**Kick-off: shelf-scanning robot for the rental fleet**

Our customer rents robots to supermarket chains. It needs a self-driving robot that goes along the aisles and photographs the shelves, so that stores find gaps and wrong price labels without a night crew. Units move from store to store by van, get knocked by trolleys and are repaired on site. We plan 300 a year.

**Shelves**
- Photograph from 150 mm to 1.5 m above the floor, at 0.3 m/s or faster.
- The robot passes 200 mm from the shelf edge; shelves are 530 mm deep.

**Moving about**
- Travel at 1.3 m/s and run 3.5 hours on a charge.
- At most 650 x 650 mm in plan; turn round in a 900 mm aisle; pass under a 2,050 mm door.
- At most 75 kg.
- Cross 6 mm strips and bevelled 12 mm thresholds, and climb 1:12 ramps. Floors may be wet from mopping.

**Among shoppers**
- Stop for people and for stairs, and stop on touch from any side.
- Warn before starting and while reversing.
- Do not tip on a 10 degree slope, whichever way it faces.
- Staff, and only staff, can push a dead unit away.

**Dock (existing)**
- Two sprung contacts, side by side, 42 mm apart, meet the robot's underside 31 mm above the floor and carry 20 A. The robot may stop 8 mm off.

**Service**
- One technician with hand tools changes a battery or a drive in the store, and replaces damaged covers singly.

**Money and means**
- Build cost: 12,000 euros. Tooling: 100,000 euros for the whole robot.
- We are a builder of light machinery with one two-person assembly cell. No tool for a body-sized part may take more than a tenth of the tooling money.

**Design reasoning**

**What the aisle asks for**

The shelf sets the height of the robot and the floor sets its base. I need pictures from 150 mm to 1.5 m, taken from 200 mm away while moving. One camera on a lift would be the cheapest in cameras. But at 0.3 m/s a frame 150 mm wide has gone by in 0.5 s, and in that time the lift would have to run 1.37 m, again and again. That is a wear part in a rental robot. I take eight fixed cameras, 196 mm apart, from 188 to 1,560 mm high. The lens fronts stand 216 mm from the shelf edge, so each needs a field of at least 2 x atan(98 / 216) = 49 degrees upright for the frames to meet. Three short-range depth cameras stand between them.

The light comes from four LED bars in a column 76 mm beside the cameras. Pointing straight out, they would leave the far side of a near frame dark. I turn them 11 degrees toward the cameras. With a 50 degree lens, the beam then reaches 36 degrees that way and crosses the cameras' axis 76 / tan 36 = 105 mm out, well before the shelf.

All this hangs on one 80 x 40 mm aluminium extrusion, bolted to a 12 mm foot with two gussets and tied to the body's top deck. A 50 N push at 1.5 m, about all that the robot stands before it lifts a wheel, bends the 850 mm above the tie by about 0.7 mm (50 x 850³ / (3 x 69,000 x 226,600)). The door leaves room for a stereo camera on top, at 1,830 mm overall.

**Six wheels on an uneven floor**

Two driven wheels on the middle line let the robot turn on the spot; its farthest corner then sweeps a circle of at most 750 mm. A tall robot also needs casters at both ends. Six wheels fixed to one plate can't all touch: on a 6 mm strip the drive wheels would hang. Springs would cure that, but let the tower sway. So each drive wheel shares a rocker with the rear caster on its side. The pivot lies 110 mm behind the axle, and the trailing caster meets the floor about 103 mm behind the pivot, so the two share the load almost evenly. The body stands on the front casters and the two pivots. Rubber buffers stop the swing at 5.2 and 3.9 degrees, and a damper on each rocker lets the front down gently.

I budget 60 kg, but adding up the pieces gives an estimate of 67 kg, so I size the drives at the full 75 kg. On a 1:12 ramp that takes 61 N, plus 15 N of rolling drag: 76 N x 0.075 m / 2 = 2.9 N m a wheel. The bought 150 W gearmotor gives 7 N m, and 166 rpm on a 150 mm wheel is 1.3 m/s. Each drive wheel carries about 130 N, or 390 N in a threefold bump, against the gearbox's radial rating of 500 N. So I key the wheel straight onto the gearbox shaft. A separate axle with bearings and a coupling would cost more. The load does act 32 mm from the flange, near the shaft's end, so the rating must be confirmed there, with side loads added. The brake's 0.5 N m becomes 10 N m at the wheel, more than the tyre can grip.

**Stopping before it touches**

Grip limits the stop. I estimate 0.95 m/s² on a wet floor. With 0.1 s of delay, 0.9 m/s takes 0.52 m and 1.3 m/s takes 1.02 m. A laser scanner looks out through a 20 mm gap round the body, with fields of 300, 800 and 1,500 mm. Four drop sensors look at the floor roughly 600 mm beyond the casters. That covers 0.9 m/s but not 1.3, so the safety controller allows the higher speed only while the depth cameras report level floor. Down a wet 1:12 ramp only 0.95 - 9.81 / 12 = 0.13 m/s² is left to brake with, and 0.9 m/s would take some 3 m. So the controller must hold the robot to 0.2 m/s, which takes 0.17 m, unless the cameras report level floor ahead and the motor driver's inertial sensor a level robot. That limit isn't in the program yet, which allows 0.9 m/s.

For touch, the whole skirt is the bumper. With the pod under the tower it forms one ring on eight rubber mounts of 4 N/mm. Two millimetres take 64 N, plus the switches' own springs. The ring leads the body by 10 mm at the ends and 6 at the sides. It lands on the base plate after 10 and 4 mm, so it suits creeping at 0.05 m/s; the scanner and the rear sensor must slow the robot first. A sounder and a lit band round the body give the warnings.

A keyed lever on the tower pulls both brakes open by cable, without power.

**Covers at 300 a year**

Injection tools for a hood and skirts half a metre across would break the limit on tooling. I vacuum-form these in ABS, 3 mm for hood and shells and 4 mm for the skirt, and rout the openings. That asks for drafted walls and round corners, and for brackets bonded inside. The shells and the skirt part into front and rear halves, so a trolley costs one half. The tower covers are cut flat and bent hot. Only small parts that repeat or need fine detail, such as the head, pod, cap and ledges, are injection-moulded. Most frame parts are laser-cut, bent or sawn from stock aluminium; the 6 mm base plate carries everything.

**Battery, leads and getting at them**

At 300 W, 3.5 hours take 1,050 Wh. A 25.6 V, 50 Ah pack holds 1,280. It lies low, on the side away from the tower. A hatch there would cut through the seam that joins the two shells, so the pack leaves sideways with the covers off: up 154 mm by its handles, onto two acetal slides and out over the light band. There are 43 mm for the hands.

Motor leads drop through a slot in the base plate and cross to the rockers beside the pivots, where they hardly move. Camera leads climb the rear of the tower and light leads the front, held in rubber combs.

We build casters, pivots and rockers onto the base plate first, then power parts, scanner and shell floor. The tower is built on a bench and set on by a dowel and a diamond pin. Posts, decks, computer and battery follow, and the covers come last. For a drive, the skirt comes off, the leads and damper are freed, and one screw in the pivot pin lets the rocker out from below.

**Check against the brief**

- Picture height: 90 to 1,658 mm if the lenses give 49 degrees; lens, light and sharpness at 0.3 m/s to be tested.
- Shelf distance and depth: to be tested with the lights.
- Speed 1.3 m/s, and 0.3 m/s for pictures: met by the drive, but 1.3 only over floor that the cameras have seen to be level. Elsewhere the coming limit of 0.2 m/s is too slow for the pictures.
- Run time: met by a new pack at an estimated 300 W, 3.5 hours with 18% left in the pack. Missed by one aged to 80%, which holds 1,024 Wh of the 1,050: it needs more capacity or an earlier change.
- Plan 549 x 581 mm, height 1,830 mm, turning circle under 750 mm: met; the wider base must still turn in 900 mm.
- Mass: about 67 kg estimated, under 75; to be weighed, and again with the wider base, ballast and edges.
- Strips and thresholds: to be tested.
- Ramps: met dry, with 2.9 of 7 N m and a friction of 76 / 260 = 0.29, well below dry rubber's 0.6. Missed wet: at a friction of 0.3 the drive wheels grip with about 77 N against the 76 N needed, which is no margin. Braking downhill has little more: with a seventh less grip the 0.13 m/s² is gone, and then even from 0.2 m/s the robot doesn't stop. The tyres need a tread with more wet grip, tested both ways.
- Stopping for people and for stairs: missed down a wet ramp, some 3 m against a field of 0.8, until the controller has its lower limit; elsewhere to be tested.
- Stopping on touch: to be tested at the skirt, where the bumper alone protects only at creeping speed. Missed above it, where a touch goes unfelt. Pressure-sensitive edges on every side of body and tower must stop it too. Their heights and their give must be worked out, clear of cameras and lights, and so must leads that part when a cover comes off.
- Warnings: met by sounder and light band, for 2 s before each start and all the way astern.
- 10 degree slope: about 16 degrees estimated; to be tested. A steady backward push of some 47 N at 1.5 m does lift the front casters, until the tail buffers land. That is the price of the rockers. Sideways, some 55 N at that height could tip it over (657 N x 0.44 m x tan 16 / 1.5 m), which is the price of a narrow base. Neither will do among shoppers: wheels and casters must stand farther apart within the 650 mm square, and the pivots farther back, as the front lifts about them, with low ballast from the 8 kg left. How far, and against what push, must be worked out; it costs turning room, and must not take load off the drive wheels.
- Pushing a dead unit: kept to staff by the key. The force isn't shown; the gearboxes' drag when driven backwards must be worked out.
- Dock: place met, 42 mm apart and 31 mm up; flat faces 20 mm across take the 8 mm error. Heating at 20 A to be tested.
- Van rides, trolley knocks and spray from wet floors: not shown; lashing points, the tower's shock load and the drives' sealing must be worked out.
- Service: single covers met above the skirt. A skirt half or a drive comes off with hand tools, but its screws or the part itself must be reached from below, so one technician also needs a jack: missed as it stands. A hand-cranked lift that can't topple with the robot must join the kit, and the base plate needs places to lift it by that leave skirt and drives free; does the buyer count the lift as a hand tool? The battery can be changed with hand tools, but hood and shells must come off first, which is slow.
- Build and tooling cost: not costed; both, the 10,000 euros for each body-sized tool and the cell's hours for 300 a year must be worked out. Formed covers and wheels on the gearbox shafts serve them; eight cameras work against them.

The model below has none of these changes yet. The wider base, the edges, the tread and the 0.2 m/s limit hold up its release, and so do the lift and the buyer's answer on it.

design.py (build123d, millimetres) builds the pieces and their assembly, and ends with product, the parts list, where each made piece names the folder of its shop programs. Its other words: bodies: what moves as one, the first standing still; joins: how the copies of a body hold; joints: a tree, each at 0 in the pose drawn; stops: copies that meet at the end of a range; loops: pins that close a linkage; couples: gears, screws, belts and cables; rolls: how it runs on the floor; cables: drawn only; order: each copy with the way it comes from, and how far; show: about six seconds of the product at work; along: threaded on before the wire is fixed; yearly: how many are made in a year; spec: the ratings, loads, sizes and flows of such a product; drives: what moves each axis; unit: two parts of one bought reducer or screw. Part 1 of 5:

FILE: design.py
"""Shelf-scanning inventory robot: a two-wheel base with four casters under formed covers, and a fixed tower of cameras and lights.
The display end is -y, the tower stands at +x, and the origin lies on the floor between the drive wheels."""
import math
from collections import namedtuple
from functools import cache

from build123d import *


UP, DOWN, LEFT, RIGHT, FRONT, REAR = (0, 0, 1), (0, 0, -1), (-1, 0, 0), (1, 0, 0), (0, -1, 0), (0, 1, 0)
BOTH = (-1, 1)
ON = (Align.CENTER, Align.CENTER, Align.MIN)
UNDER = (Align.CENTER, Align.CENTER, Align.MAX)
PITCH = {3: 0.5, 4: 0.7, 5: 0.8, 6: 1, 8: 1.25}
CORE = {3: 2.5, 4: 3.3, 5: 4.2, 6: 5, 8: 6.8}
CLEAR = {3: 3.4, 4: 4.5, 5: 5.5, 6: 6.6, 8: 9}
COUNTERSINK = {4: 8.96, 6: 13.44}  # ISO 10642
LEAD_IN = 0.5
EDGE_BREAK = 0.3  # on both faces of the large plates
BOND = 0.05
DRAFT = 0.6  # on the walls of the head, pod and ledges
LEAN = math.tan(math.radians(DRAFT))

# Body. A row is: half width, reach to the front, reach to the rear, front and rear corner radius.
SIDE_R, END_R = 2500, 4000
HULL = {280: (258, 287, 274, 50, 115), 630: (230, 254, 243, 50, 95), 980: (178, 190, 181, 50, 65)}
WALL, SPLIT = 3, 0.4
INSIDE_R, ROOT_R = WALL / 2, WALL / 3  # in the mouldings' inside corners, and at the roots of their bosses
SHELL_Z, SHELL_TOP, SHOULDER_R, FLANGE = 279.5, 628, 7, 36
GASKET_T, GASKET_SQUEEZE, GASKET_INSET = 2, 0.25, (1, 12.5)
HOOD_Z = SHELL_TOP + GASKET_T - GASKET_SQUEEZE
ROOF_Z, ROOF_SLOPE, ROOF_R = 884, 14, 28
SLOT_NOTCH = (0, 240, 198, 14)  # middle, width at the seam, width at its top, height
SIDE_NOTCH = (-40, 300, 264, 10)
FRONT_WINDOW, FRONT_WINDOW_Z = (197, 127, 22), 766
REAR_WINDOW, REAR_WINDOW_Z = (225, 122, 22), 478  # the rear display
PANE, PANE_T, PANE_R = (245, 146), 2, 3900  # bonded behind each window
EYE, EYE_X, EYE_Z = (38, 28, 27, 5), 14, 570  # width at the top and at the bottom, height, corner radius
LEDGE, LEDGE_Z, LEDGE_PEGS, PEG_D = (214, 22, 12), 595, (-80, 80), 4
SEAM_Y, SEAM_ZS, SEAM_TAB = 11, (355, 460, 562), (44, 24, 5)  # screws beside the side seam and their tabs
HOOD_SCREW_Z, HOOD_SCREW_YS = 730, ((LEFT, -92), (LEFT, 40), (RIGHT, -160))
SERVICE, SERVICE_Y, SERVICE_GAP, PRY_NOTCH = (96, 54, 9), -34, 0.7, (6, 12, 2)  # the flush cover in the hood's left side
WELL, WELL_DEPTH, WELL_WALL, WELL_FLANGE = (68, 40, 5), 17, 2, (76, 74, 5)  # behind that cover
CLIP_W, CLIP_T, CLIP_ROOT, CLIP_PLAY, CLIP_BARB, CLIP_CATCH = 16, 1.4, 2, 0.3, 0.5, 13
STOP_AT, STOP_HOLE, STOP_TRAVEL, STOP_RIM, STOP_HEAD = (45, -125), 22.3, 2, (30, 42, 3), (3.5, 3)  # the head's gap over the rim and its thickness

# Skirt, scanner gap and light band
SKIRT = (264, 297, 284, 54, 121)  # as the bumper it leads the body by 10 at each end and by 6 at the sides
SIDE_STROKE, END_STROKE = 4, 10  # of the bumper, until it lands on the base plate's edge
SKIRT_WALL, SKIRT_Z, SKIRT_TOP, SKIRT_DRAFT, CURL_Z, CURL_R = 4, 36, 241, 2, 26, 30
PANEL_HALF, PANEL_TOP, PANEL_R, PANEL_GAP, PANEL_SCREW_X, PANEL_SCREW_ZS = 193, 176, 10, 1, 180, (72, 150)
STRIP_X, STRIP_Z, STRIP_T = (168, 210), (60, 164), 7  # behind the panel
LOW_EYE = (30, 20, 5)  # in the rear skirt
SKIRT_RIB, FRONT_RIB_L, REAR_RIB_L, SKIRT_RIB_ZS = (22, 10), 396, 276, (234, 183)  # depth and thickness, lengths, their top faces
LID_T, LID_INSET, NECK_H, NECK_W, NECK, NECK_X = 2, SKIRT_WALL + END_STROKE + 1.5, 20, 14, (430, 370, 50), 30
FLOOR_Z, FLOOR_T, FLOOR_INSET = SKIRT_TOP + NECK_H, 3, 2
BAND_Z, BAND_H, BAND_INSET, BAND_SCREW_INSET, TAPE = FLOOR_Z + FLOOR_T, 17, (0, 14), 9.5, (2, 10)
BAND_SHEET, BAND_REBATE = 20, (5, 4)  # the band is faced to its height; the shells lap its lip, with 2.5 of room under their edge and 2 behind it

# Tower and head
TOWER_X0, TOWER_X1, TOWER_HALF, TOWER_R, EDGE_R, RETURN_Y = 132, 281, 122, 48, 12, 88
TOWER_PLAY = 2
TOWER_GAP = TOWER_HALF + TOWER_PLAY
LOWER_COVER_Z, COVER_SEAM, COVER_TOP, TOWER_TOP, HEIGHT = 262, 818, 1702, 1714, 1830
LOWER_COVER_X, LOWER_COVER_H = 185, COVER_SEAM - 1 - LOWER_COVER_Z
COVER_SCREW_ZS, RETURN_SCREW_Y, RETURN_SCREW_ZS, LOWER_SCREW_PITCH = (1078, 1325, 1560), 98, (860, 1110, 1400, 1660), 220
COVER_SLOT = 6.5  # under the tower covers' screws, for the plastic's growth
VENT_D, VENT_PITCH, VENT_COUNT, VENT_AT = 3.5, 6.5, (6, 12), (25, 1654)  # two fields of holes under the cap
BROW_Z, BROW_H, BROW_OUT, BROW_X, BROW_END_RS, BROW_PEGS, BROW_PEG_D = 1341, 24, 11, (135, 272), (11, 5), (188, 214), 8
BROW_TIP_Y = 96  # its inner end stops here on a land of 2, short of a feather edge
SIGHT_X, TOWER_EYE_X, TOWER_EYE_ZS, FORWARD_CAMERA_Z = 238, 242, (1330, 1321), 1417
FORWARD_PORTS = ((238, 1462, 23), (234, 1370, 16), (253, 1370, 19))  # x, z, diameter
FORWARD_SLOT, BROW_PORTS, REAR_PORT = (1404, 41, 25), ((234, 1331, 13), (251, 1330, 18)), (30, 14)
HEAD_X, HEAD_Y, HEAD_BLOCK, RAMP_FOOT, RAMP_TOP, HEAD_R = (179, 263), (-106, 34), 60, 13, 62, 5
HEAD_LENS_ZS, HEAD_LENS, HEAD_PORTS = (1742, 1793), (26, 4), ((14, 19), (11, 15))  # rings; outer and middle ports, inside and at the mouth; on the shelf side
POD_X, POD_HALF = TOWER_X1 + SIDE_STROKE, TOWER_HALF + END_STROKE  # the pod leads the tower by the bumper's strokes
POD_WINDOW, POD_PORT, POD_CUT, POD_DEPTH = 64, 48, (60, 150), 45  # on the shelf side
POD_SCREW_Y, POD_SCREW_ZS, POD_CUP = 84, (86, 196), (15, 9.5)

# Base plate and drives
BASE_Z, BASE_T, BASE = 123, 6, (252, 272, 266, 46, 113)
BASE_TOP = BASE_Z + BASE_T
WHEEL_D, WHEEL_W, TRACK, TREAD = 150, 40, 430, 8
AXLE_Z, RATIO = WHEEL_D / 2, 20
WHEEL_X = (TRACK - WHEEL_W) / 2
SHAFT_D, SHAFT_L, SHOULDER_L, PILOT_D, PILOT_H, GEARBOX_PCD = 14, 35, 5, 40, 3, 52  # gearbox flange and shaft, size 60
KEY = (5, 25, 3, 9.3)  # DIN 6885 A: width, length, depth in the shaft, axis to the hub's keyway
GEARBOX_X, GEARBOX_L, MOTOR_L, BRAKE_L, ENCODER_L, MOTOR_D = 183, 50, 40, 18, 12, 60
RIM_D, DISH_D, HUB_D, SPOKE_D, SPOKE_R = WHEEL_D - 2 * TREAD, 122, 28, 25, 41
HUB_L, WEB_T = WHEEL_X - GEARBOX_X - SHOULDER_L, GEARBOX_X + SHAFT_L + 0.5 - WHEEL_X
END_WASHER, SHAFT_THREAD_L = (22, 3), 14
DOWEL_D, DOWEL_SEAT = 6, 5.99  # ISO 2338 m6, tight in the pivot block and the foot, and a push fit in the base plate
# Beside each dowel stands a diamond pin, its lands square to the line between the two: it sets the angle, and leaves their distance free by 0.1 each way.
PIN_SEAT_L, DIAMOND_D, DIAMOND_LAND, DIAMOND_WAIST, DIAMOND_SHANK_L = 10, 5.95, 1.2, 4.4, 8
DIAMOND_COLLAR, COLLAR_SEAT = (8, 2), (8.5, 2.2)  # the base plate traps its collar in this counterbore
WHEEL_BAY = (192, 68)
HARNESS_SLOT, HARNESS_SLOT_Y, CHARGE_HOLE, KNOB_HOLE = (156, 18), 172, (-12, -150), 34
GROMMET_D, GROMMET_BORE, GROMMET_FLANGE, GROMMET_LIP = 26, 22, (30, 2), (27.5, 3)
COMB_T, COMB_GRIP, BASE_COMB, DECK_COMB, TOWER_COMB_T = 3, 0.4, (164, 27), (206, 32), 10

# Casters and rockers
# On each side a rocker carries the drive wheel and the rear caster, so that all six wheels keep their share of the weight over sills and ramps.
# The body stands on the front casters and the two pivots. These lie far enough back that neither the rated drive torque nor the brakes can make it rear.
# A damper on each rocker gives way as the caster climbs a sill, and lets the front casters down gently after a hard push on the tower.
CASTER_D, CASTER_W, CASTER_H, TRAIL, CASTER_PLATE, CASTER_HOLES = 75, 25, 98, 25, 60, 45
FRONT_CASTER, REAR_CASTER = (165, -200), (140, 188)
RISER_H = BASE_Z - CASTER_H
PIVOT_Y, ROCKER_T, ROCKER_WEB, ROCKER_HEAD, ROCKER_END, ROCKER_R = 110, 20, 10, (34, 36), 134, 7  # the head's half height and half length
ROCKER_X, ROCKER_HALF, GEARBOX_ROOM = GEARBOX_X + ROCKER_WEB - ROCKER_T, CASTER_H - AXLE_Z, MOTOR_D + 1
ARM_T, ARM_START, ARM_SCREW_YS, ARM_PLAY = 10, 58, (70, 97, 124), 6
PIVOT_BLOCK, PIN_D, PIN_BORE, PIN_HEAD, PIN_SUNK, PIN_PLAY = (35, 50, 65), 16, 8.5, (22, 4), 2, 0.3
PIVOT_OFFSET = 10  # the block stands this far ahead of its bore, clear of the swivelling caster
BUSH_D, BUSH_L, BUSH_FLANGE = 20, 16, (24, 2)
PIVOT_X = ROCKER_X - BUSH_FLANGE[1] - (PIVOT_BLOCK[0] + PIN_PLAY) / 2
BUFFER, BUFFER_Y, TAIL_BUFFER, TAIL_BUFFER_Y = (10, 8.4, 3), -10, (16, 13.4, 8), 208  # on the rocker's head and on the caster arm
STRUT_Y, STRUT_L, STRUT_STROKE, STRUT_BODY, STRUT_ROD, STRUT_PISTON, STRUT_EYE = 200, 110, 25, (15, 60), 6, (11, 5), (12, 15.8)  # the damper, at half stroke
STRUT_PIN, STRUT_PIN_THREAD, STRUT_PIN_HEAD = (6, 16), (5, 9.5), (10, 4.5)  # shoulder screw ISO 7379
STRUT_HOLE, STRUT_POST, STRUT_POST_HOLES = 22, (15, 40, 96), 26

# Frame and electrics in the body
POST, POST_AT = 30, (100, 150)
MID_Z, MID_T, MID_X, MID_FLANGE, MID_WINDOW = 500, 3, (-195, 120), 38, (80, 66, 190)
DECK_TOP, DECK_T, DECK_INSET, DECK_WINDOW, DECK_PORT = SHELL_TOP - WALL, 5, 8.5, (76, 28, 190), (70, -180)
DECK_Z = DECK_TOP - DECK_T
SHEET, BEND_R3 = 2, 4  # brackets, and the inside radius of a bend in 3 mm
# With the covers and its strap off, the battery is lifted by its handles onto two slides, and leaves on them to the left, over the light band.
# Raised, it has 43 of room for the hands between its handles and the computer deck.
BATTERY, BATTERY_X, BATTERY_HANDLE = (200, 260, 166), -57, (55, 140, 6)
SLIDE, SLIDE_AT, SLIDE_HOLE_XS, SLIDE_SEAT = (76, 20, 20), (-200, 100), (-26, 6), 9
TRAY_T, TRAY_H, STRAP_W, STRAP_T, STRAP_HOLES, STRAP_END = 1.5, 40, 50, 4, (30, 274), 147
BATTERY_TOP, BATTERY_PLAY, BATTERY_LIFT = BASE_TOP + TRAY_T + BATTERY[2], 2, BAND_Z + SLIDE[2] + 0.5 - BASE_TOP - TRAY_T
PAD, PAD_SQUEEZED, PAD_Y = (50, 30, 6), 4, 105
COMPUTER, COMPUTER_X, DAMPER_AT, BOBBIN = (230, 200, 90), -75, (75, 113), (20, 15)
COMPUTER_Z = MID_Z + MID_T + BOBBIN[1]
SCANNER_Y, SCANNER_Z, SCANNER_HOLE, LEVEL_PLATE, LEVEL_RODS = -225, 204, 52, (96, 84, 3), ((-38, -22), (38, -22), (0, 35))
ROD_L, NUT_H = 100, 4.7
# The charging contacts stand 5 below the skirt's edge, so that the dock's sprung contacts pass under the bumper and ride up their cones.
CONTACT_BLOCK, CONTACT_Y, CONTACT_DROP, CONTACT_X = (104, 44, 20), -105, 65, 21
CONTACT, CONTACT_SHANK, CONTACT_GRIP, CONTACT_PROUD = (32, 20, 7), 12, 0.05, 0.2  # across, across its face, high
CABLE_LUG, LUG_BARREL = (12, 2), (6, 9, 22)  # the palm's width and thickness; the barrel's diameter, start and end
LUG_W, LUG_PAD, LUG_FOOT, LUG_HOLE, LUG_WASHER = 44, 32, 36, 24, (15, 5.3, 2)
LUG_HOLE_D, BUMP_GAP, SKIRT_MOUNT = 7.5, 1, (20, 30)  # the wide hole lets the skirt be set to its switches with a feeler
# Each drop sensor stands on the shell floor and looks through a slot in it and out of the scanner gap, at the floor 620 beyond its caster and outside the drive wheel's track.
DROP_X, DROP_SETBACK, DROP_YAW, DROP_DIP, DROP_L = 150, 68, 14, 25, 26  # where its beam passes under the light band, and how far behind that the bracket stands
DROP_T, DROP_W, DROP_FOOT, DROP_TAB, DROP_SEAT, DROP_SOCKET_D = 3, 40, 20, 27, 16, 10
DROP_SLOT, DROP_SLOT_AT = (40, 20, 2), 39
TOF, TOF_HOLES, TOF_DROP = (40, 26, 22), 28, DECK_Z - EYE_Z
TOF_BRACKET_W, TOF_FOOT, TOF_FOOT_HOLE = 44, 22, 13
LOW_EYE_Z = BASE_Z - TOF_DROP
DEPTH_CAMERA, DEPTH_HOLES = (90, 25, 25), 45
SLOT_BRACKET, SLOT_BRACKET_Y, FLANGE_NOTCH = (60, 22, 24), -215, (95, 9)
INSERT_X, INSERT_L, INSERT_INSET, INSERT_T = 84, 72, 16, 2.6
DISPLAY, DISPLAY_SETBACK, VESA, DISPLAY_BRACKET_W = (240, 150, 14), 9, 75, 110
FAN_H, BODY_FAN, TOWER_FAN = 25, (120, 105), (60, 50)
PCB_T, BOARD_SPACER = 1.6, 10
POWER_BOARD, TOWER_BOARD, LED_BOARD = (110, 180), (36, 140), (26, 316)
POWER_BOARD_HOLES = [(x, y) for x in (-50, 50) for y in (-85, 0, 85)]
TOWER_BOARD_HOLES = [(x, y) for x in (-13, 13) for y in (-65, 65)]
LED_BOARD_HOLES = [(-8, y) for y in (-135, -45, 45, 135)]
LED_COUNT, LED_PITCH, THERMAL_PAD_T = 28, 10, 0.25
LENS, LENS_GROOVE = (9, 20, 12, 286), (5, 2.5)  # width at the foot and at the top, height, length
LENS_TAPE_T = 0.5  # the foam tape takes up the lens's growth on its board
POWER_SOCKETS = {
    **{name: (38, y) for name, y in (("battery", -73), ("computer", -57), ("lights", -45), ("contactor", -33), ("scanner", -24), ("front band", -15),
                                     ("left brake", 15), ("right brake", 24), ("sounder", 34), ("rear band", 44), ("network", 54), ("hub", 66), ("tower fan", 77))},
    **{name: (-38, y) for name, y in (("controller", -68), ("front display", -45), ("front fan", -30), ("rear fan", 20), ("rear display", 65))},
}
XT60_PITCH = 7.2
TOWER_SOCKETS = {"link": (0, -54), "supply": (0, -42), "trigger": (0, -31), **{f"bar {k + 1}": (8, 18 + 12 * k) for k in range(4)}}
LED_SOCKET = (0, 151)

# Inside the tower and its shelf side
SPINE, SPINE_X, SPINE_WALLS, RIB_Y, RIB_T, PORT_BOSS, GUIDE_RIB, GUIDE_PLAY = (40, 80), 165, (2.5, 4), 20, 8, 13, 2, 0.6
SPINE_IN, SPINE_OUT = SPINE_X - SPINE[0] / 2, SPINE_X + SPINE[0] / 2
FOOT, FOOT_X = (120, 160, 12), 128
SPINE_Z, SPINE_TOP = BASE_TOP + FOOT[2], 1610
GUSSET_T, GUSSET_TOE, GUSSET_H, GUSSET_NOSE = 10, 82, 130, 22
TIE_T, TIE_W, TIE_FOOT, TIE_H = 3, 64, 42, 56
FACE_T, FACE_HALF, FACE_Z = 3, 108, 244
FACE_X = TOWER_X1 - WALL - FACE_T
FACE_SPACER_ZS = (290, 610, 940, 1270, 1590)
CONTROL_Y, RELEASE_Z, BUTTON_ZS, BUTTON_D = 68, 660, (790, 745), 19  # brake release; power and reset button
SOUNDER_Z, SOUNDER_D, SOUNDER_RIM = 830, 22, (29, 3)
RELEASE_CASE, RELEASE_BEZEL, RELEASE_LEVER, RELEASE_PIN, RELEASE_SWING = (28, 84, 36), (34, 108, 2), (22, 44, 6), (28, -4), 60
LOCK_Y, LOCK_PLUG, LOCK_BOSS, LOCK_CAM, LOCK_TURN = -30, 12, (17, 8), (13.6, 8, 2.5), 90  # the key lock in that lever; its cam's reach, width and thickness
CAMERA_Z0, CAMERA_PITCH, CAMERA_COUNT, CAMERA_HOLES, CAMERA_PORT, DEPTH_PORT = 188, 196, 8, 30, 44, (44, 60, 6)
CAMERA_ZS = [CAMERA_Z0 + k * CAMERA_PITCH for k in range(CAMERA_COUNT)]
SHELF_DEPTH_ZS = [CAMERA_ZS[k] + CAMERA_PITCH / 2 for k in (1, 3, 5)]
SEAT_W, SEAT_H, SEAT_CROWN, SEAT_L, SEAT_T, SEAT_HOLES, DEPTH_SPACER = 40, 28, 48, 80, 3, 66, 40
LIGHT_Y, LIGHT_L, LIGHT_ZS, LIGHT_PORT = -56, LED_BOARD[1], [434 + 335 * k for k in range(4)], (34, 304, 4)
# The lights are turned toward the cameras: their beams reach from 14 degrees on one side to 36 on the other, and fill the frames from 200 to 730 away.
LIGHT_TOE, LIGHT_SHIFT = 11, -4
SINK_HALF, SINK_MOUTH, SINK_FLOOR, SINK_DEPTH, SINK_T, FIN, FIN_YS, SINK_SCREW = 30, 18, 14.5, 19, 4, (18, 2), (-12, -4, 4, 12), (25.5, 130)
WINDOW_T, CAMERA_WINDOW, LIGHT_WINDOW, WINDOW_TAPE = 2, (56, 1250), (44, 1325), (5, 1)  # the foam tape takes up the windows' growth
BRACKET_KNEE, BRACKET_Y, BRACKET_SCREW_X = 196, 94, (157, 173)
BAFFLE_T, BAFFLE_INSET, BAFFLE_HOLE, CAP_SPACER, CAP_SPACERS_AT = 5, 4.5, (163, 80), 90, ((192, -86), (192, -14), (250, -14))
CAP_R, CAP_H, CAP_BOSS, CAP_CABLE_HOLE, HEAD_SCREW_SEAT = 5, TOWER_TOP - COVER_TOP - 0.3, 10, 14, 3
CAP_RIB, CAP_RIB_XS, HEAD_BRACKET_W, HEAD_FOOT = (2, 6, 5), (205, 250), 32, 26
REAR_COMB_ZS, FRONT_COMB_ZS = (645, 923, 1217, 1480), (880, 1100, 1480)


# ---------------------------------------------------------------- places and holes

Drilling = namedtuple("Drilling", "place d depth kind")  # into the material along -z of place
Fold = namedtuple("Fold", "line t radii")  # the middle line of a bent sheet, its thickness and inside radii


def spots(points, way=UP):
    """Places whose z axis points out of a face, as a screw's head does."""
    return [Location(Plane(tuple(p), z_dir=way)) for p in points]


def square(x, y, z=0):
    return [Pos(a * x / 2, b * y / 2, z) for a in BOTH for b in BOTH]


def pair(x, y=0, z=0):
    return [Pos(a * x / 2, a * y / 2, z) for a in BOTH]


def each(places, marks):
    return [p * m for p in places for m in marks]


def sunk(places, depth):
    return each(places, [Pos(0, 0, -depth)])


def opposite(places, depth):
    return each(places, [Pos(0, 0, -depth) * Rot(180, 0, 0)])


def at(place, point):
    return tuple((place * Pos(*point)).position)


def within(place, marks):
    return each([place.inverse()], marks)


def on_plate(places, t, x=0, y=0):
    """The same places, on the top face of a plate whose origin lies at x, y."""
    return [Pos(p.position.X - x, p.position.Y - y, t) for p in places]


def holes(places, d, depth, kind="through"):
    """kind: through, blind, flat (a counterbore), tap, tap through, ream, ream through."""
    return [Drilling(p, d, depth, kind) for p in places]


def drill(drillings):
    """Cuts the holes in the part that is being built. Blind threads are drilled three pitches deeper; other blind holes end in the drill's point."""
    tools = []
    for place, d, depth, kind in drillings:
        past = 0.5 * kind.endswith("through")
        tool = Solid.make_cylinder(d / 2, depth + past + 0.5, Plane((0, 0, -depth - past)))
        if kind == "tap":
            tool = tool.fuse(Solid.make_cylinder(CORE[d] / 2, 3 * PITCH[d], Plane((0, 0, -depth - 3 * PITCH[d]))))
        elif kind in ("blind", "ream"):
            tool = tool.fuse(Solid.make_cone(d / 2, 0, 0.3 * d, Plane((0, 0, -depth), z_dir=DOWN)))
        tools.append(place * tool)
    add(tools, mode=Mode.SUBTRACT)


def span(x, y, z, mode=Mode.ADD):
    """A box between the given limits, in the part that is being built."""
    with Locations((min(x), min(y), min(z))):
        Box(abs(x[1] - x[0]), abs(y[1] - y[0]), abs(z[1] - z[0]), align=Align.MIN, mode=mode)


def boss(d, z0, z1, mode=Mode.ADD):
    with Locations((0, 0, z0)):
        Cylinder(d / 2, z1 - z0, align=ON, mode=mode)


def bends(fold):
    """Each bend of a fold: where it starts, its middle, where it ends, its angle (left is positive) and its inside radius."""
    points = [Vector(*p) for p in fold.line]
    for a, b, c, r in zip(points, points[1:], points[2:], fold.radii):
        u, v = (b - a).normalized(), (c - b).normalized()
        angle = math.atan2(u.cross(v).Z, u.dot(v))
        middle_r = r + fold.t / 2
        reach = middle_r * math.tan(abs(angle) / 2)
        yield b - u * reach, b + (v - u).normalized() * middle_r * (1 / math.cos(angle / 2) - 1), b + v * reach, math.degrees(angle), r


def folded(fold):
    """The section of a bent sheet."""
    with BuildSketch() as section:
        with BuildLine():
            last = Vector(*fold.line[0])
            for start, middle, end, _, _ in bends(fold):
                Line(last, start)
                ThreePointArc(start, middle, end)
                last = end
            Line(last, fold.line[-1])
        trace(line_width=fold.t)
    return section.sketch


def plan(z, row, inset=0):
    """The body's outline at height z: four bowed sides and four round corners."""
    half, front, rear, front_r, rear_r = row
    corners = []
    for way, reach, r in ((-1, front, front_r), (1, rear, rear_r)):
        side, end = Vector(half - SIDE_R, 0, z), Vector(0, way * (reach - END_R), z)
        apart = (end - side).length
        along = ((SIDE_R - r) ** 2 - (END_R - r) ** 2 + apart**2) / (2 * apart)
        u = (end - side) / apart
        centre = side + u * along + Vector(-u.Y, u.X) * way * math.sqrt((SIDE_R - r) ** 2 - along**2)
        a, b = (centre - side).normalized(), (centre - end).normalized()
        corners.append([centre + n * (r - inset) for n in (a, (a + b).normalized(), b)])
    right = [*corners[0][::-1], Vector(half - inset, 0, z), *corners[1]]
    ring = [*right, Vector(0, rear - inset, z), *(Vector(-p.X, p.Y, z) for p in right[::-1]), Vector(0, inset - front, z), right[0]]
    return Face(Wire([Edge.make_three_point_arc(*ring[k : k + 3]) for k in range(0, 16, 2)]))


def hull_row(z):
    weights = {a: math.prod((z - b) / (a - b) for b in HULL if b != a) for a in HULL}
    return [sum(weights[a] * HULL[a][k] for a in HULL) for k in range(5)]


def skirt_row(z):
    return [size - (SKIRT_TOP - z) * math.tan(math.radians(SKIRT_DRAFT)) for size in SKIRT]


def skin(row, side, u, z, inset=0):
    """The point of the skin on that side, u along it."""
    half, front, rear = row(z)[:3]
    reach, r = {LEFT: (half, SIDE_R), RIGHT: (half, SIDE_R), FRONT: (front, END_R), REAR: (rear, END_R)}[side]
    return Vector(side) * (reach - r + math.sqrt((r - inset) ** 2 - u * u)) + Vector(u * abs(side[1]), u * abs(side[0]), z)


def on_skin(row, side, u, z):
    """A place on the skin: x level, y up the wall, z outward."""
    here = skin(row, side, u, z)
    normal = (skin(row, side, u + 1, z) - skin(row, side, u - 1, z)).cross(skin(row, side, u, z + 1) - skin(row, side, u, z - 1)).normalized()
    normal *= math.copysign(1, normal.dot(Vector(side)))
    return Location(Plane(here, x_dir=Vector(UP).cross(normal), z_dir=normal))


def across(point, outward):
    """A place for a bracket that is drawn in section: x outward, y up, z along its width."""
    outward = Vector(Vector(outward).X, Vector(outward).Y).normalized()
    return Location(Plane(point, x_dir=outward, z_dir=outward.cross(Vector(UP))))


def facing(point, way):
    """A place for something upright that looks that way: x level, y up, z along way."""
    return Location(Plane(point, x_dir=Vector(UP).cross(Vector(way)), z_dir=way))


def axis_of(place):
    return Plane(place).z_dir


def tower_plan(inset=0):
    with BuildSketch() as outline:
        with Locations(((TOWER_X0 + TOWER_X1) / 2, 0)):
            Rectangle(TOWER_X1 - TOWER_X0 - 2 * inset, 2 * (TOWER_HALF - inset))
        fillet(outline.vertices().group_by(Axis.X)[0], TOWER_R - inset)
        fillet(outline.vertices().group_by(Axis.X)[-1], EDGE_R - inset)
    return outline.sketch


def notch(size):
    """A notch in the hood's lower edge, drawn on past the edge."""
    middle, low, high, h = size
    with BuildSketch() as outline:
        flare = 2 * low - 1.5 * high
        Polygon((middle - flare, HOOD_Z - 3 * h), (middle + flare, HOOD_Z - 3 * h), (middle + high / 2, HOOD_Z + h), (middle - high / 2, HOOD_Z + h), align=None)
        fillet(outline.vertices().group_by(Axis.Y)[-1], 12)
    return outline.sketch


# Drives: left, then right; x runs outward along the axle.
DRIVES = [Pos(0, 0, AXLE_Z) * Rot(0, 180, 0), Pos(0, 0, AXLE_Z)]


def on_axle(x):
    return Pos(x, 0, 0) * Rot(0, 90, 0)


def axles(*xs):
    return each(DRIVES, [on_axle(x) for x in xs])


GEARMOTORS, ROCKERS, WHEELS = axles(GEARBOX_X), axles(ROCKER_X), axles(WHEEL_X)
GEARBOX_MARKS = [Rot(0, 0, 45 + 90 * k) * Pos(GEARBOX_PCD / 2, 0, 0) for k in range(4)]

# Casters: front left, front right, rear left, rear right.
CASTERS = [Pos(way * x, y, 0) for x, y in (FRONT_CASTER, REAR_CASTER) for way in BOTH]
CASTER_MARKS = square(CASTER_HOLES, CASTER_HOLES)
RISERS = each(CASTERS[:2], [Pos(0, 0, CASTER_H)])
RISER_MARKS = pair(26, 0, RISER_H)
RISER_BOLTS = sunk(each(RISERS, RISER_MARKS), -BASE_T)
# With the skirt off, each rocker comes out from below with its drive, by the screw in its pivot pin.
PIVOTS = [Pos(way * PIVOT_X, PIVOT_Y, AXLE_Z) for way in BOTH]
PIVOT_RISE, PIN_GRIP = BASE_Z - AXLE_Z, PIVOT_BLOCK[0] + 2 * BUSH_FLANGE[1] + PIN_PLAY + PIN_SUNK
PIVOT_TOP = Pos(0, -PIVOT_OFFSET, PIVOT_RISE)
PIVOT_MARKS, PIVOT_DOWEL_MARKS = each([PIVOT_TOP], square(20, 34)), each([PIVOT_TOP], pair(20))
PIVOT_SCREWS, PIVOT_DOWELS = sunk(each(PIVOTS, PIVOT_MARKS), -BASE_T), each(PIVOTS, PIVOT_DOWEL_MARKS)
PINS = each(ROCKERS, [Pos(0, PIVOT_Y, PIN_SUNK - PIN_GRIP)])
BUSHES = each(PIVOTS, [Rot(0, 90 * way, 0) * Pos(0, 0, PIVOT_BLOCK[0] / 2) for way in BOTH])
ARMS = [CASTERS[2] * Pos(0, 0, CASTER_H + ARM_T) * Rot(0, 180, 0), CASTERS[3] * Pos(0, 0, CASTER_H)]
ARM_SCREWS = [Pos(way * (ROCKER_X + ROCKER_T / 2), y, CASTER_H + ARM_T) for way in BOTH for y in ARM_SCREW_YS]
BUFFERS = each([Pos(0, BUFFER_Y, AXLE_Z + ROCKER_HEAD[0])], pair(2 * ROCKER_X + ROCKER_T))
TAIL_BUFFERS = each([Pos(0, TAIL_BUFFER_Y, CASTER_H + ARM_T)], pair(2 * REAR_CASTER[0]))
# Each damper hangs from a post on the base plate, through a hole in that, down to the inner edge of the caster arm.
STRUT_FACE, STRUT_Z = REAR_CASTER[0] - CASTER_PLATE / 2, CASTER_H + ARM_T / 2
STRUTS = each([Pos(0, STRUT_Y, STRUT_Z)], pair(2 * STRUT_FACE - STRUT_PIN[1]))
STRUT_PINS = [facing((way * STRUT_FACE, STRUT_Y, z), (-way, 0, 0)) for way in BOTH for z in (STRUT_Z, STRUT_Z + STRUT_L)]
STRUT_POSTS, STRUT_POST_MARKS = each([Pos(0, STRUT_Y, BASE_TOP)], pair(2 * STRUT_FACE + STRUT_POST[0])), pair(0, STRUT_POST_HOLES)


def swing_to(buffer_place, size):
    """The rocker's angle at which that buffer meets the base plate."""
    along = buffer_place.position.Y - PIVOT_Y
    out, up = abs(along) + size[1] / 2, buffer_place.position.Z + size[2] - AXLE_Z
    return round(math.copysign(math.degrees(math.asin(PIVOT_RISE / math.hypot(out, up)) - math.atan2(up, out)), along), 1)


ROCKER_SWING = [swing_to(BUFFERS[0], BUFFER), swing_to(TAIL_BUFFERS[0], TAIL_BUFFER)]

# On and under the base plate
POSTS = each([Pos(0, 0, BASE_TOP)], square(2 * POST_AT[0], 2 * POST_AT[1]))
POST_L = DECK_Z - BASE_TOP
LUGS = [across(skin(skirt_row, side, u, BASE_Z - SKIRT_MOUNT[1], SKIRT_WALL + 2 * BOND), axis_of(on_skin(skirt_row, side, u, BASE_Z)))
        for side, u in ((LEFT, -125), (LEFT, -200), (RIGHT, -125), (RIGHT, -200), (LEFT, 125), (RIGHT, 125), (REAR, -120), (REAR, 120))]
LUG_MARKS = spots([(-LUG_HOLE, -SHEET, 0)], FRONT)
SKIRT_MOUNTS = sunk(each(LUGS, LUG_MARKS), SHEET + SKIRT_MOUNT[1])
# Two chains of four bump switches, each from the right side round its end to the left side.
BUMP_SWITCHES = [Pos(skin(skirt_row, side, u, BASE_TOP + 2, SKIRT_WALL + BUMP_GAP)) * Pos(0, 0, -2) * Rot(0, 0, {REAR: 0, LEFT: 90, FRONT: 180, RIGHT: 270}[side])
                 for end, x, y in ((FRONT, 140, -155), (REAR, 95, 155)) for side, u in ((RIGHT, y), (end, x), (end, -x), (LEFT, y))]
BUMP_MARKS = each([Pos(0, -21, 10)], pair(20))
ISOLATOR, ISOLATOR_MARKS = Pos(85, -197, BASE_TOP), pair(74, 0, 3)
CONTACTOR, CONTACTOR_MARKS = Pos(165, -115, BASE_TOP), pair(62, 0, 3)
CHARGE_GUARD, GUARD_MARKS = Pos(-108, -214, BASE_TOP), pair(60, 0, 3)
DRIVER, DRIVER_MARKS = Pos(0, 222, BASE_TOP), square(120, 44, 3)
CONTACT_HOLDER = Pos(0, CONTACT_Y, BASE_Z - CONTACT_DROP - CONTACT_BLOCK[2])
CONTACT_MARKS, HOLDER_MARKS = pair(2 * CONTACT_X), pair(86)
CONTACTS = each([CONTACT_HOLDER], CONTACT_MARKS)
TERMINALS = sunk(CONTACTS, -CONTACT_BLOCK[2] - CONTACT_PROUD)
CONTACT_SPACERS = opposite(each([Pos(0, CONTACT_Y, BASE_Z)], HOLDER_MARKS), 0)
LEVEL = Pos(0, SCANNER_Y, SCANNER_Z - LEVEL_PLATE[2])
ROD_MARKS, SCANNER_MARKS = [Pos(x, y, 0) for x, y in LEVEL_RODS], pair(40, 40)
RODS = each([Pos(0, SCANNER_Y, BASE_TOP)], ROD_MARKS)
TRAY = across((BATTERY_X, 0, BASE_TOP), RIGHT)
STRAP_L = BATTERY[2] + PAD_SQUEEZED
STRAP, STRAP_MARKS = Pos(BATTERY_X, 0, BATTERY_TOP + PAD_SQUEEZED), square(*STRAP_HOLES, STRAP_T)
STRAP_SPACERS = sunk(each([STRAP], STRAP_MARKS), STRAP_T + STRAP_L)
NECK_MARKS = [(NECK_X - (NECK[0] - NECK_W) / 2, -70), (-95, -(NECK[1] - NECK_W) / 2), (190, -(NECK[1] - NECK_W) / 2)]
NECK_SPACERS = [Pos(x, way * y, BASE_TOP) for way in (1, -1) for x, y in NECK_MARKS]
BAND_SCREWS = [Pos(0, 0, BAND_Z + BAND_H - SHELL_Z) * Pos(skin(hull_row, side, u, SHELL_Z, BAND_SCREW_INSET))
               for side, u in ((LEFT, -150), (FRONT, -100), (FRONT, 100), (RIGHT, -150), (LEFT, 150), (REAR, -100), (REAR, 100), (RIGHT, 150))]

# On the shell floor
SLIDES, SLIDE_MARKS = each([Pos(SLIDE_AT[0], 0, BAND_Z)], pair(0, 2 * SLIDE_AT[1])), [Pos(x, 0, SLIDE_SEAT) for x in SLIDE_HOLE_XS]
DROP_BRACKETS = [across(skin(hull_row, side, way * DROP_X, SHELL_Z), Vector(way * math.tan(math.radians(DROP_YAW)), side[1])) * Pos(-DROP_SETBACK, BAND_Z - SHELL_Z)
                 for side in (FRONT, REAR) for way in BOTH]
DROP_BEND = Pos(0, DROP_T / 2) * Rot(0, 0, -DROP_DIP)
DROP_PLACE = DROP_BEND * Pos(DROP_T / 2, DROP_SEAT) * Rot(0, 90, 0)
DROP_SENSORS = each(DROP_BRACKETS, [DROP_PLACE])
DROP_MARKS, DROP_FOOT_MARKS = pair(26, 0, 3), spots([(-13, DROP_T, way * 12) for way in BOTH], REAR)

# Decks and what they carry
MID_DECK = across((0, 0, MID_Z), REAR)
MID_HALF = POST_AT[1] - POST / 2
MID_SCREWS = [facing((x, way * (MID_HALF - MID_T), MID_Z + MID_FLANGE - 14), (0, -way, 0)) for x in (-POST_AT[0], POST_AT[0]) for way in BOTH]
DAMPER_MARKS = square(2 * DAMPER_AT[0], 2 * DAMPER_AT[1])
DAMPERS = each([Pos(COMPUTER_X, 0, MID_Z + MID_T)], DAMPER_MARKS)
BASE_COMB_PLACE = Pos(0, HARNESS_SLOT_Y + HARNESS_SLOT[1] / 2 + 11, BASE_TOP) * Rot(0, 0, 180)
DECK_COMB_PLACE = Pos(DECK_WINDOW[0] - DECK_WINDOW[1] / 2 - 8, 0, DECK_TOP) * Rot(0, 0, -90)
BODY_FANS = [Pos(-125, y, DECK_TOP) for y in (-65, 65)]
POWER = Pos(0, 5, DECK_TOP + BOARD_SPACER)
POWER_SPACERS = sunk(each([POWER], [Pos(x, y, 0) for x, y in POWER_BOARD_HOLES]), BOARD_SPACER)
CONTROLLER, CONTROLLER_MARKS = Pos(0, 177, DECK_TOP), pair(130, 0, 3)
SLOT_HOLDER, SLOT_CAMERA = across((0, SLOT_BRACKET_Y, DECK_TOP), FRONT), facing((0, SLOT_BRACKET_Y, DECK_TOP + DEPTH_CAMERA[1] / 2), FRONT)
SLOT_CAMERA_SCREWS = opposite(each([SLOT_CAMERA], pair(DEPTH_HOLES)), SHEET)
SLOT_FOOT_MARKS = spots([(8 - SLOT_BRACKET[1], SHEET, way * 18) for way in BOTH], REAR)
SLOT_FOOT_SCREWS = each([SLOT_HOLDER], SLOT_FOOT_MARKS)
TOF_MARKS = pair(TOF_HOLES)
# The backs of the five time-of-flight sensors: body front, body rear, the rear guard in the skirt, tower front, tower rear.
TOFS = [facing(skin(hull_row, FRONT, EYE_X, EYE_Z, 8 + TOF[2]), FRONT), facing(skin(hull_row, REAR, -EYE_X, EYE_Z, 8 + TOF[2]), REAR),
        facing(skin(skirt_row, REAR, 0, LOW_EYE_Z, SKIRT_WALL + END_STROKE + 1 + TOF[2]), REAR),
        *(facing((TOWER_EYE_X, way * BRACKET_Y, z), (0, way, 0)) for way, z in zip(BOTH, TOWER_EYE_ZS))]
TOFS = [place * Rot(0, 0, turn) for place, turn in zip(TOFS, (180, 0, 0, 0, 180))]
TOF_BRACKETS = [across(p.position + Vector(0, 0, TOF_DROP), axis_of(p)) for p in TOFS[:3]]
TOF_FOOT_MARKS = spots([(-TOF_FOOT_HOLE, -SHEET, way * TOF_HOLES / 2) for way in BOTH], FRONT)
TOF_FOOT_SCREWS = each(TOF_BRACKETS, TOF_FOOT_MARKS)
WINDOWS = [on_skin(hull_row, FRONT, 0, FRONT_WINDOW_Z), on_skin(hull_row, REAR, 0, REAR_WINDOW_Z)]
DISPLAYS = sunk(WINDOWS, DISPLAY_SETBACK + DISPLAY[2])
DISPLAY_SCREWS = opposite(each(DISPLAYS, square(VESA, VESA)), SHEET)
DISPLAY_BRACKET = across((0, 0, 0), REAR)
DISPLAY_FEET = [(-168, -136, DECK_TOP + SHEET / 2), (168, 136, DECK_Z - SHEET / 2)]  # y of the heel and of the toe, z
DISPLAY_FOOT_SCREWS = spots([(x, -147, DECK_TOP + SHEET) for x in (-40, 40)]) + spots([(x, 147, DECK_Z - SHEET) for x in (-40, 40)], DOWN)
TIE = across((SPINE_IN, 0, DECK_TOP), RIGHT)
TIE_SCREWS = spots([(SPINE_IN - TIE_T, way * RIB_Y, DECK_TOP + z) for way in BOTH for z in (22, 44)], LEFT)
TIE_BOLTS = spots([(SPINE_IN - 29, way * RIB_Y, DECK_TOP + TIE_T) for way in BOTH])

# On the covers
HOOD_SCREWS = [on_skin(hull_row, side, y, HOOD_SCREW_Z) for side, y in HOOD_SCREW_YS]
HOOD_BRACKETS = [across(p.position, axis_of(p)) for p in sunk(HOOD_SCREWS, WALL + 2 * BOND)]
HOOD_BRACKET_W, HOOD_BRACKET_T, HOOD_LEAN = 36, 3, math.asin(axis_of(HOOD_SCREWS[0]).Z)
HOOD_FOOT = SHELL_TOP - HOOD_BRACKETS[0].position.Z
HOOD_FOOT_MARKS = spots([(-14, HOOD_FOOT + HOOD_BRACKET_T, way * 10) for way in BOTH], REAR)
HOOD_NUT_MARKS = spots([(-HOOD_BRACKET_T * math.cos(HOOD_LEAN), -HOOD_BRACKET_T * math.sin(HOOD_LEAN), 0)], (-math.cos(HOOD_LEAN), -math.sin(HOOD_LEAN), 0))
SLOT_MIDDLES = [Pos(skin(hull_row, side, 0, SHELL_TOP, INSERT_INSET)) * Rot(0, 0, turn) for side, turn in ((FRONT, 0), (REAR, 180))]
SLOT_INSERTS = each(SLOT_MIDDLES, pair(2 * INSERT_X)) + SLOT_MIDDLES[1:]
INSERT_MARKS = each([Pos(0, 13, INSERT_T)], pair(44))
HOOD_FOOT_SCREWS, INSERT_SCREWS = each(HOOD_BRACKETS, HOOD_FOOT_MARKS), each(SLOT_INSERTS, INSERT_MARKS)
FLANGE_SCREWS = HOOD_FOOT_SCREWS + INSERT_SCREWS
SEAM_TABS = sunk([on_skin(hull_row, LEFT, 0, z) for z in SEAM_ZS], WALL + 2 * BOND + SEAM_TAB[2])
SEAM_SCREWS = [on_skin(hull_row, LEFT, SEAM_Y, z) for z in SEAM_ZS]
LEDGES = [on_skin(hull_row, side, 0, LEDGE_Z) for side in (FRONT, REAR)]
BEZELS = [on_skin(hull_row, side, x, EYE_Z) for side, x in ((FRONT, EYE_X), (REAR, -EYE_X))]
PANEL_SCREWS = [on_skin(skirt_row, FRONT, way * PANEL_SCREW_X, z) for way in BOTH for z in PANEL_SCREW_ZS]
# The ribs lie under the skirt's top edge at both ends, and one more behind the top edge of the panel.
SKIRT_RIBS = [on_skin(skirt_row, side, 0, z) * Pos(0, 0, -SKIRT_WALL - BOND) * Rot(90, 0, 0) for side, zs in ((FRONT, SKIRT_RIB_ZS), (REAR, SKIRT_RIB_ZS[:1])) for z in zs]
# The pod is screwed to both halves of the skirt, and makes them one floating ring.
POD_MARKS = [on_skin(skirt_row, RIGHT, way * POD_SCREW_Y, z) for way in BOTH for z in POD_SCREW_ZS]
POD_SCREWS, POD_FACE = sunk(POD_MARKS, -BOND - WALL), facing((POD_X - WALL, 0, 0), RIGHT)  # the floor of its window's recess
POD_TABS = each(sunk(POD_MARKS, SKIRT_WALL + 2 * BOND + SEAM_TAB[2]), [Rot(0, 0, 90) * Pos(SEAM_Y, 0, 0)])
ROOF = Plane((0, 0, ROOF_Z), x_dir=RIGHT, z_dir=(0, math.sin(math.radians(ROOF_SLOPE)), math.cos(math.radians(ROOF_SLOPE))))
STOP = Location(ROOF) * Pos(*STOP_AT, 0)
SERVICE_PLACE = on_skin(hull_row, LEFT, SERVICE_Y, HOOD_SCREW_Z)
SERVICE_SOCKET = SERVICE_PLACE * Pos(0, 0, -WELL_DEPTH)

# In the tower
SPINE_PLACE, FOOT_PLACE = Pos(SPINE_X, 0, SPINE_Z), Pos(FOOT_X, 0, BASE_TOP)
FOOT_BOLTS = spots([(x, way * y, BASE_Z) for x, y in ((80, 62), (120, 62), (SPINE_X, 38)) for way in BOTH], DOWN)
FOOT_PINS = spots([(80, way * 25, BASE_Z) for way in BOTH])
DOWELS = sunk(PIVOT_DOWELS[::2], PIN_SEAT_L) + FOOT_PINS[:1]
DIAMOND_PINS = sunk([*PIVOT_DOWELS[1::2], FOOT_PINS[1] * Pos(0, 0, BASE_T) * Rot(180, 0, 90)], COLLAR_SEAT[1] - DIAMOND_COLLAR[1])
SPINE_BOLTS = spots([(SPINE_X, way * RIB_Y, BASE_TOP + 5) for way in BOTH], DOWN)
GUSSETS = [facing((0, y, SPINE_Z), FRONT) for y in (-SPINE[1] / 2, SPINE[1] / 2 + GUSSET_T)]
GUSSET_SCREWS = spots([(x, way * (SPINE[1] + GUSSET_T) / 2, BASE_TOP + 4) for way in BOTH for x in (95, 130)], DOWN)
GUSSET_BOLTS = spots([(SPINE_X + x, -SPINE[1] / 2 - GUSSET_T, SPINE_Z + z) for x, z in ((-11, 110), (11, 40))], FRONT)
SEATS = [facing((SPINE_OUT, RIB_Y, z), RIGHT) for z in CAMERA_ZS + SHELF_DEPTH_ZS]
SEAT_MARKS, CAMERA_MARKS = pair(0, SEAT_HOLES, SEAT_T), square(CAMERA_HOLES, CAMERA_HOLES)
CROWNS = sunk(SEATS, -SEAT_H)
CAMERAS = CROWNS[:CAMERA_COUNT] + sunk(CROWNS[CAMERA_COUNT:], -DEPTH_SPACER)  # the depth cameras stand in their ports
FACE = facing((FACE_X, 0, 0), RIGHT)
FACE_SPACERS = spots([(SPINE_OUT, -RIB_Y, z) for z in FACE_SPACER_ZS], RIGHT)
FACE_SCREWS = sunk(FACE_SPACERS, SPINE_OUT - FACE_X - FACE_T)
RELEASE, SOUNDER, *BUTTONS = [FACE * Pos(CONTROL_Y, z, FACE_T) for z in (RELEASE_Z, SOUNDER_Z, *BUTTON_ZS)]
RELEASE_MARKS = pair(0, RELEASE_BEZEL[1] - 10, RELEASE_BEZEL[2])
RELEASE_HINGE = RELEASE * Pos(0, *RELEASE_PIN)
RELEASE_LOCK = RELEASE_HINGE * Pos(0, LOCK_Y, 0)
CAMERA_STRIP, LIGHT_STRIP = FACE * Pos(RIB_Y, (CAMERA_ZS[1] + CAMERA_ZS[-1]) / 2, FACE_T), FACE * Pos(LIGHT_Y, (LIGHT_ZS[0] + LIGHT_ZS[-1]) / 2, FACE_T)
LIGHTS = [facing((FACE_X, LIGHT_Y, z), RIGHT) for z in LIGHT_ZS]
SINK_MARKS = square(2 * SINK_SCREW[0], 2 * SINK_SCREW[1])
SINK_SCREWS = sunk(each(LIGHTS, SINK_MARKS), -FACE_T)
SINK_BED = Pos(LIGHT_SHIFT, 0, -SINK_DEPTH) * Rot(0, LIGHT_TOE, 0)

LED_BOARDS = sunk(each(LIGHTS, [SINK_BED]), -THERMAL_PAD_T)
LED_MARKS = [Pos(x, y, 0) for x, y in LED_BOARD_HOLES]
COVER_SPACERS = spots([(SPINE_IN, way * RIB_Y, z) for way in BOTH for z in COVER_SCREW_ZS], LEFT)
COVER_SCREWS = sunk(COVER_SPACERS, TOWER_X0 - SPINE_IN)
LOWER_MIDDLE = LOWER_COVER_Z + LOWER_COVER_H / 2
LOWER_COVERS = [Pos(0, 0, LOWER_MIDDLE) * Rot(turn, 0, 0) for turn in (0, 180)]
LOWER_MARKS = spots([(TOWER_X1, -RETURN_SCREW_Y, k * LOWER_SCREW_PITCH) for k in (-1, 0, 1)], RIGHT)
RETURN_SCREWS = spots([(TOWER_X1, way * RETURN_SCREW_Y, z) for way in BOTH for z in RETURN_SCREW_ZS], RIGHT) + each(LOWER_COVERS, LOWER_MARKS)
TOWER_BRACKETS = [Pos(0, 0, TOWER_EYE_ZS[0]), Pos(0, 0, TOWER_EYE_ZS[1]) * Rot(180, 0, 0), Pos(0, 0, FORWARD_CAMERA_Z)]
BRACKET_MARKS = spots([(x, -SPINE[1] / 2 - SHEET, 0) for x in BRACKET_SCREW_X], FRONT)
FORWARD_CAMERA = facing((TOWER_EYE_X, -BRACKET_Y, FORWARD_CAMERA_Z), FRONT)
SWITCH, SWITCH_MARKS = facing((SPINE_X, SPINE[1] / 2, 760), REAR), pair(0, 196, 2)
HUB, HUB_MARKS = facing((SPINE_X, SPINE[1] / 2, 1040), REAR), pair(0, 136, 2)
TOWER_PCB = facing((SPINE_X, -SPINE[1] / 2 - BOARD_SPACER, 760), FRONT)
TOWER_PCB_SPACERS = sunk(each([TOWER_PCB], [Pos(x, y, 0) for x, y in TOWER_BOARD_HOLES]), BOARD_SPACER)
BAFFLE_TOP = SPINE_TOP + BAFFLE_T
BAFFLE_SCREWS = spots([(SPINE_X, way * RIB_Y, BAFFLE_TOP) for way in BOTH])
BAFFLE_FAN = Pos(215, 78, BAFFLE_TOP)
GROMMETS = [Pos(*BAFFLE_HOLE, BAFFLE_TOP), Pos(*DECK_PORT, DECK_TOP)]
COMBS = [Pos(0, 0, z) * Rot(turn, 0, 0) for zs, turn in ((REAR_COMB_ZS, 0), (FRONT_COMB_ZS, 180)) for z in zs]
CAP_SPACERS = [Pos(x, y, BAFFLE_TOP) for x, y in CAP_SPACERS_AT]
CAP = Pos(0, 0, TOWER_TOP)
HEAD_MIDDLE, HEAD_LENS_Y = sum(HEAD_X) / 2, HEAD_Y[0] + HEAD_BLOCK / 2
HEAD_MARKS = each([Pos(HEAD_MIDDLE, HEAD_Y[1] - 14, 0)], pair(44))
HEAD_CAMERA = facing((HEAD_X[1] - 6 - DEPTH_CAMERA[2], HEAD_LENS_Y, sum(HEAD_LENS_ZS) / 2), RIGHT) * Rot(0, 0, -90)
HEAD_CAMERA_SCREWS = opposite(each([HEAD_CAMERA], pair(DEPTH_HOLES)), SHEET)
HEAD_BRACKET = across((HEAD_CAMERA.position.X, HEAD_LENS_Y, TOWER_TOP), RIGHT)
HEAD_BRACKET_SCREWS = each([HEAD_BRACKET], spots([(9 - HEAD_FOOT, SHEET, way * 8) for way in BOTH], REAR))
CAP_INSERT_MARKS = HEAD_MARKS + on_plate(HEAD_BRACKET_SCREWS, 0)
ANTENNAS = spots([(x, 75, TOWER_TOP - WALL) for x in (180, 240)], DOWN)

CAP_HEAD, BUTTON_HEAD, COUNTERSUNK, LOW_HEAD = "ISO4762", "ISO7380", "ISO10642", "ultra-low head screw"
LOW_HEAD_SIZE = (8, 0.9)
SCREWS = {
    "Gearbox screw": (CAP_HEAD, 5, 12, each(sunk(GEARMOTORS, 5 - ROCKER_WEB), GEARBOX_MARKS)),
    "Axle screw": (CAP_HEAD, 5, 16, sunk(WHEELS, -WEB_T - END_WASHER[1])),
    "Arm screw": (BUTTON_HEAD, 6, 20, ARM_SCREWS),
    "Pin screw": (CAP_HEAD, 8, 60, opposite(PINS, PIN_HEAD[1])),
    "Riser bolt": (CAP_HEAD, 8, 20, RISER_BOLTS),
    "Caster screw": (BUTTON_HEAD, 6, 12, opposite(each(CASTERS, CASTER_MARKS), 3 - CASTER_H)),
    "Pivot screw": (COUNTERSUNK, 6, 16, PIVOT_SCREWS),
    "Damper post screw": (BUTTON_HEAD, 6, 16, opposite(each(STRUT_POSTS, STRUT_POST_MARKS), BASE_T)),
    "Post bolt": (BUTTON_HEAD, 8, 20, opposite(POSTS, BASE_T) + sunk(POSTS, -POST_L - DECK_T)),
    "Lug screw": (BUTTON_HEAD, 5, 10, sunk(each(LUGS, LUG_MARKS), -LUG_WASHER[2])),
    "Bump switch screw": (CAP_HEAD, 3, 16, each(BUMP_SWITCHES, BUMP_MARKS)),
    "Drop sensor screw": (CAP_HEAD, 3, 6, each(DROP_SENSORS, DROP_MARKS)),
    "Drop bracket screw": (BUTTON_HEAD, 3, 6, each(DROP_BRACKETS, DROP_FOOT_MARKS)),
    "Controller screw": (CAP_HEAD, 4, 8, each([CONTROLLER], CONTROLLER_MARKS)),
    "Release screw": (BUTTON_HEAD, 3, 6, each([RELEASE], RELEASE_MARKS)),
    "Power part screw": (CAP_HEAD, 4, 8, each([ISOLATOR], ISOLATOR_MARKS) + each([CONTACTOR], CONTACTOR_MARKS) + each([DRIVER], DRIVER_MARKS)
                         + each([CHARGE_GUARD], GUARD_MARKS)),
    "Contact screw": (CAP_HEAD, 5, 12, sunk(TERMINALS, -CABLE_LUG[1])),
    "Contact block screw": (CAP_HEAD, 4, 25, opposite(each([CONTACT_HOLDER], HOLDER_MARKS), -5)),
    "Scanner screw": (CAP_HEAD, 3, 8, opposite(each([LEVEL], SCANNER_MARKS), 0)),
    "Strap screw": (BUTTON_HEAD, 5, 12, each([STRAP], STRAP_MARKS)),
    "Neck screw": (CAP_HEAD, 4, 35, sunk(NECK_SPACERS, BASE_TOP - BAND_Z)),
    "Band screw": (BUTTON_HEAD, 3, 20, BAND_SCREWS),
    "Slide screw": (CAP_HEAD, 3, 12, each(SLIDES, SLIDE_MARKS)),
    "Deck screw": (BUTTON_HEAD, 6, 10, MID_SCREWS),
    "Computer screw": (BUTTON_HEAD, 5, 8, sunk(DAMPERS, -BOBBIN[1] - 2)),
    "Fan screw": (CAP_HEAD, 4, 30, each(BODY_FANS, square(BODY_FAN[1], BODY_FAN[1], FAN_H)) + each([BAFFLE_FAN], square(TOWER_FAN[1], TOWER_FAN[1], FAN_H))),
    "Board screw": (BUTTON_HEAD, 3, 6, sunk(POWER_SPACERS + TOWER_PCB_SPACERS, -BOARD_SPACER - PCB_T) + sunk(each(LED_BOARDS, LED_MARKS), -PCB_T)),
    "Sensor screw": (BUTTON_HEAD, 3, 6, opposite(each(TOFS + [FORWARD_CAMERA], TOF_MARKS), SHEET) + HEAD_CAMERA_SCREWS + SLOT_CAMERA_SCREWS),
    "Sensor bracket screw": (BUTTON_HEAD, 4, 6, TOF_FOOT_SCREWS + each(TOWER_BRACKETS, BRACKET_MARKS) + SLOT_FOOT_SCREWS),
    "Display screw": (BUTTON_HEAD, 4, 8, DISPLAY_SCREWS + DISPLAY_FOOT_SCREWS),
    "Tie screw": (CAP_HEAD, 5, 12, TIE_SCREWS),
    "Tie bolt": (CAP_HEAD, 6, 16, TIE_BOLTS),
    "Hood bracket screw": (BUTTON_HEAD, 4, 12, HOOD_FOOT_SCREWS),
    "Flange screw": (BUTTON_HEAD, 4, 10, INSERT_SCREWS),
    "Hood screw": (BUTTON_HEAD, 4, 10, HOOD_SCREWS),
    "Seam screw": (BUTTON_HEAD, 4, 8, SEAM_SCREWS),
    "Panel screw": (COUNTERSUNK, 4, 10, PANEL_SCREWS),
    "Foot bolt": (CAP_HEAD, 8, 16, FOOT_BOLTS),
    "Spine bolt": (BUTTON_HEAD, 8, 20, SPINE_BOLTS + BAFFLE_SCREWS),
    "Gusset screw": (BUTTON_HEAD, 5, 20, GUSSET_SCREWS),
    "Gusset bolt": (CAP_HEAD, 6, 110, GUSSET_BOLTS),
    "Camera screw": (CAP_HEAD, 3, 8, opposite(each(CROWNS, CAMERA_MARKS), SEAT_T)),
    "Seat screw": (CAP_HEAD, 4, 10, each(SEATS, SEAT_MARKS)),
    "Face screw": (BUTTON_HEAD, 4, 10, FACE_SCREWS),
    "Heat sink screw": (BUTTON_HEAD, 3, 8, SINK_SCREWS),
    "Network screw": (BUTTON_HEAD, 4, 8, each([SWITCH], SWITCH_MARKS) + each([HUB], HUB_MARKS)),
    "Cover screw": (BUTTON_HEAD, 4, 8, COVER_SCREWS),
    "Shelf side screw": (LOW_HEAD, 4, 8, RETURN_SCREWS),
    "Pod screw": (BUTTON_HEAD, 4, 12, POD_SCREWS),
    "Cap screw": (BUTTON_HEAD, 4, 20, sunk(CAP_SPACERS, BAFFLE_TOP - TOWER_TOP)),
    "Head screw": (CAP_HEAD, 4, 10, sunk(each([CAP], HEAD_MARKS), -HEAD_SCREW_SEAT) + HEAD_BRACKET_SCREWS),
}
# Male-female hexagon spacers: thread, length, places of their shoulders.
SPACERS = {
    "Neck spacer": (4, SKIRT_TOP - LID_T - BASE_TOP, NECK_SPACERS),
    "Contact spacer": (4, CONTACT_DROP, CONTACT_SPACERS),
    "Tower spacer": (4, CAP_SPACER, FACE_SPACERS + CAP_SPACERS),
    "Cover spacer": (4, SPINE_IN - TOWER_X0 - WALL, COVER_SPACERS),
    "Board spacer": (3, BOARD_SPACER, POWER_SPACERS + TOWER_PCB_SPACERS),
    "Camera spacer": (3, DEPTH_SPACER, opposite(each(CAMERAS[CAMERA_COUNT:], CAMERA_MARKS), 0)),
    "Strap spacer": (5, STRAP_L, STRAP_SPACERS),
}
STUD_L = {3: 5, 4: 5, 5: 7}
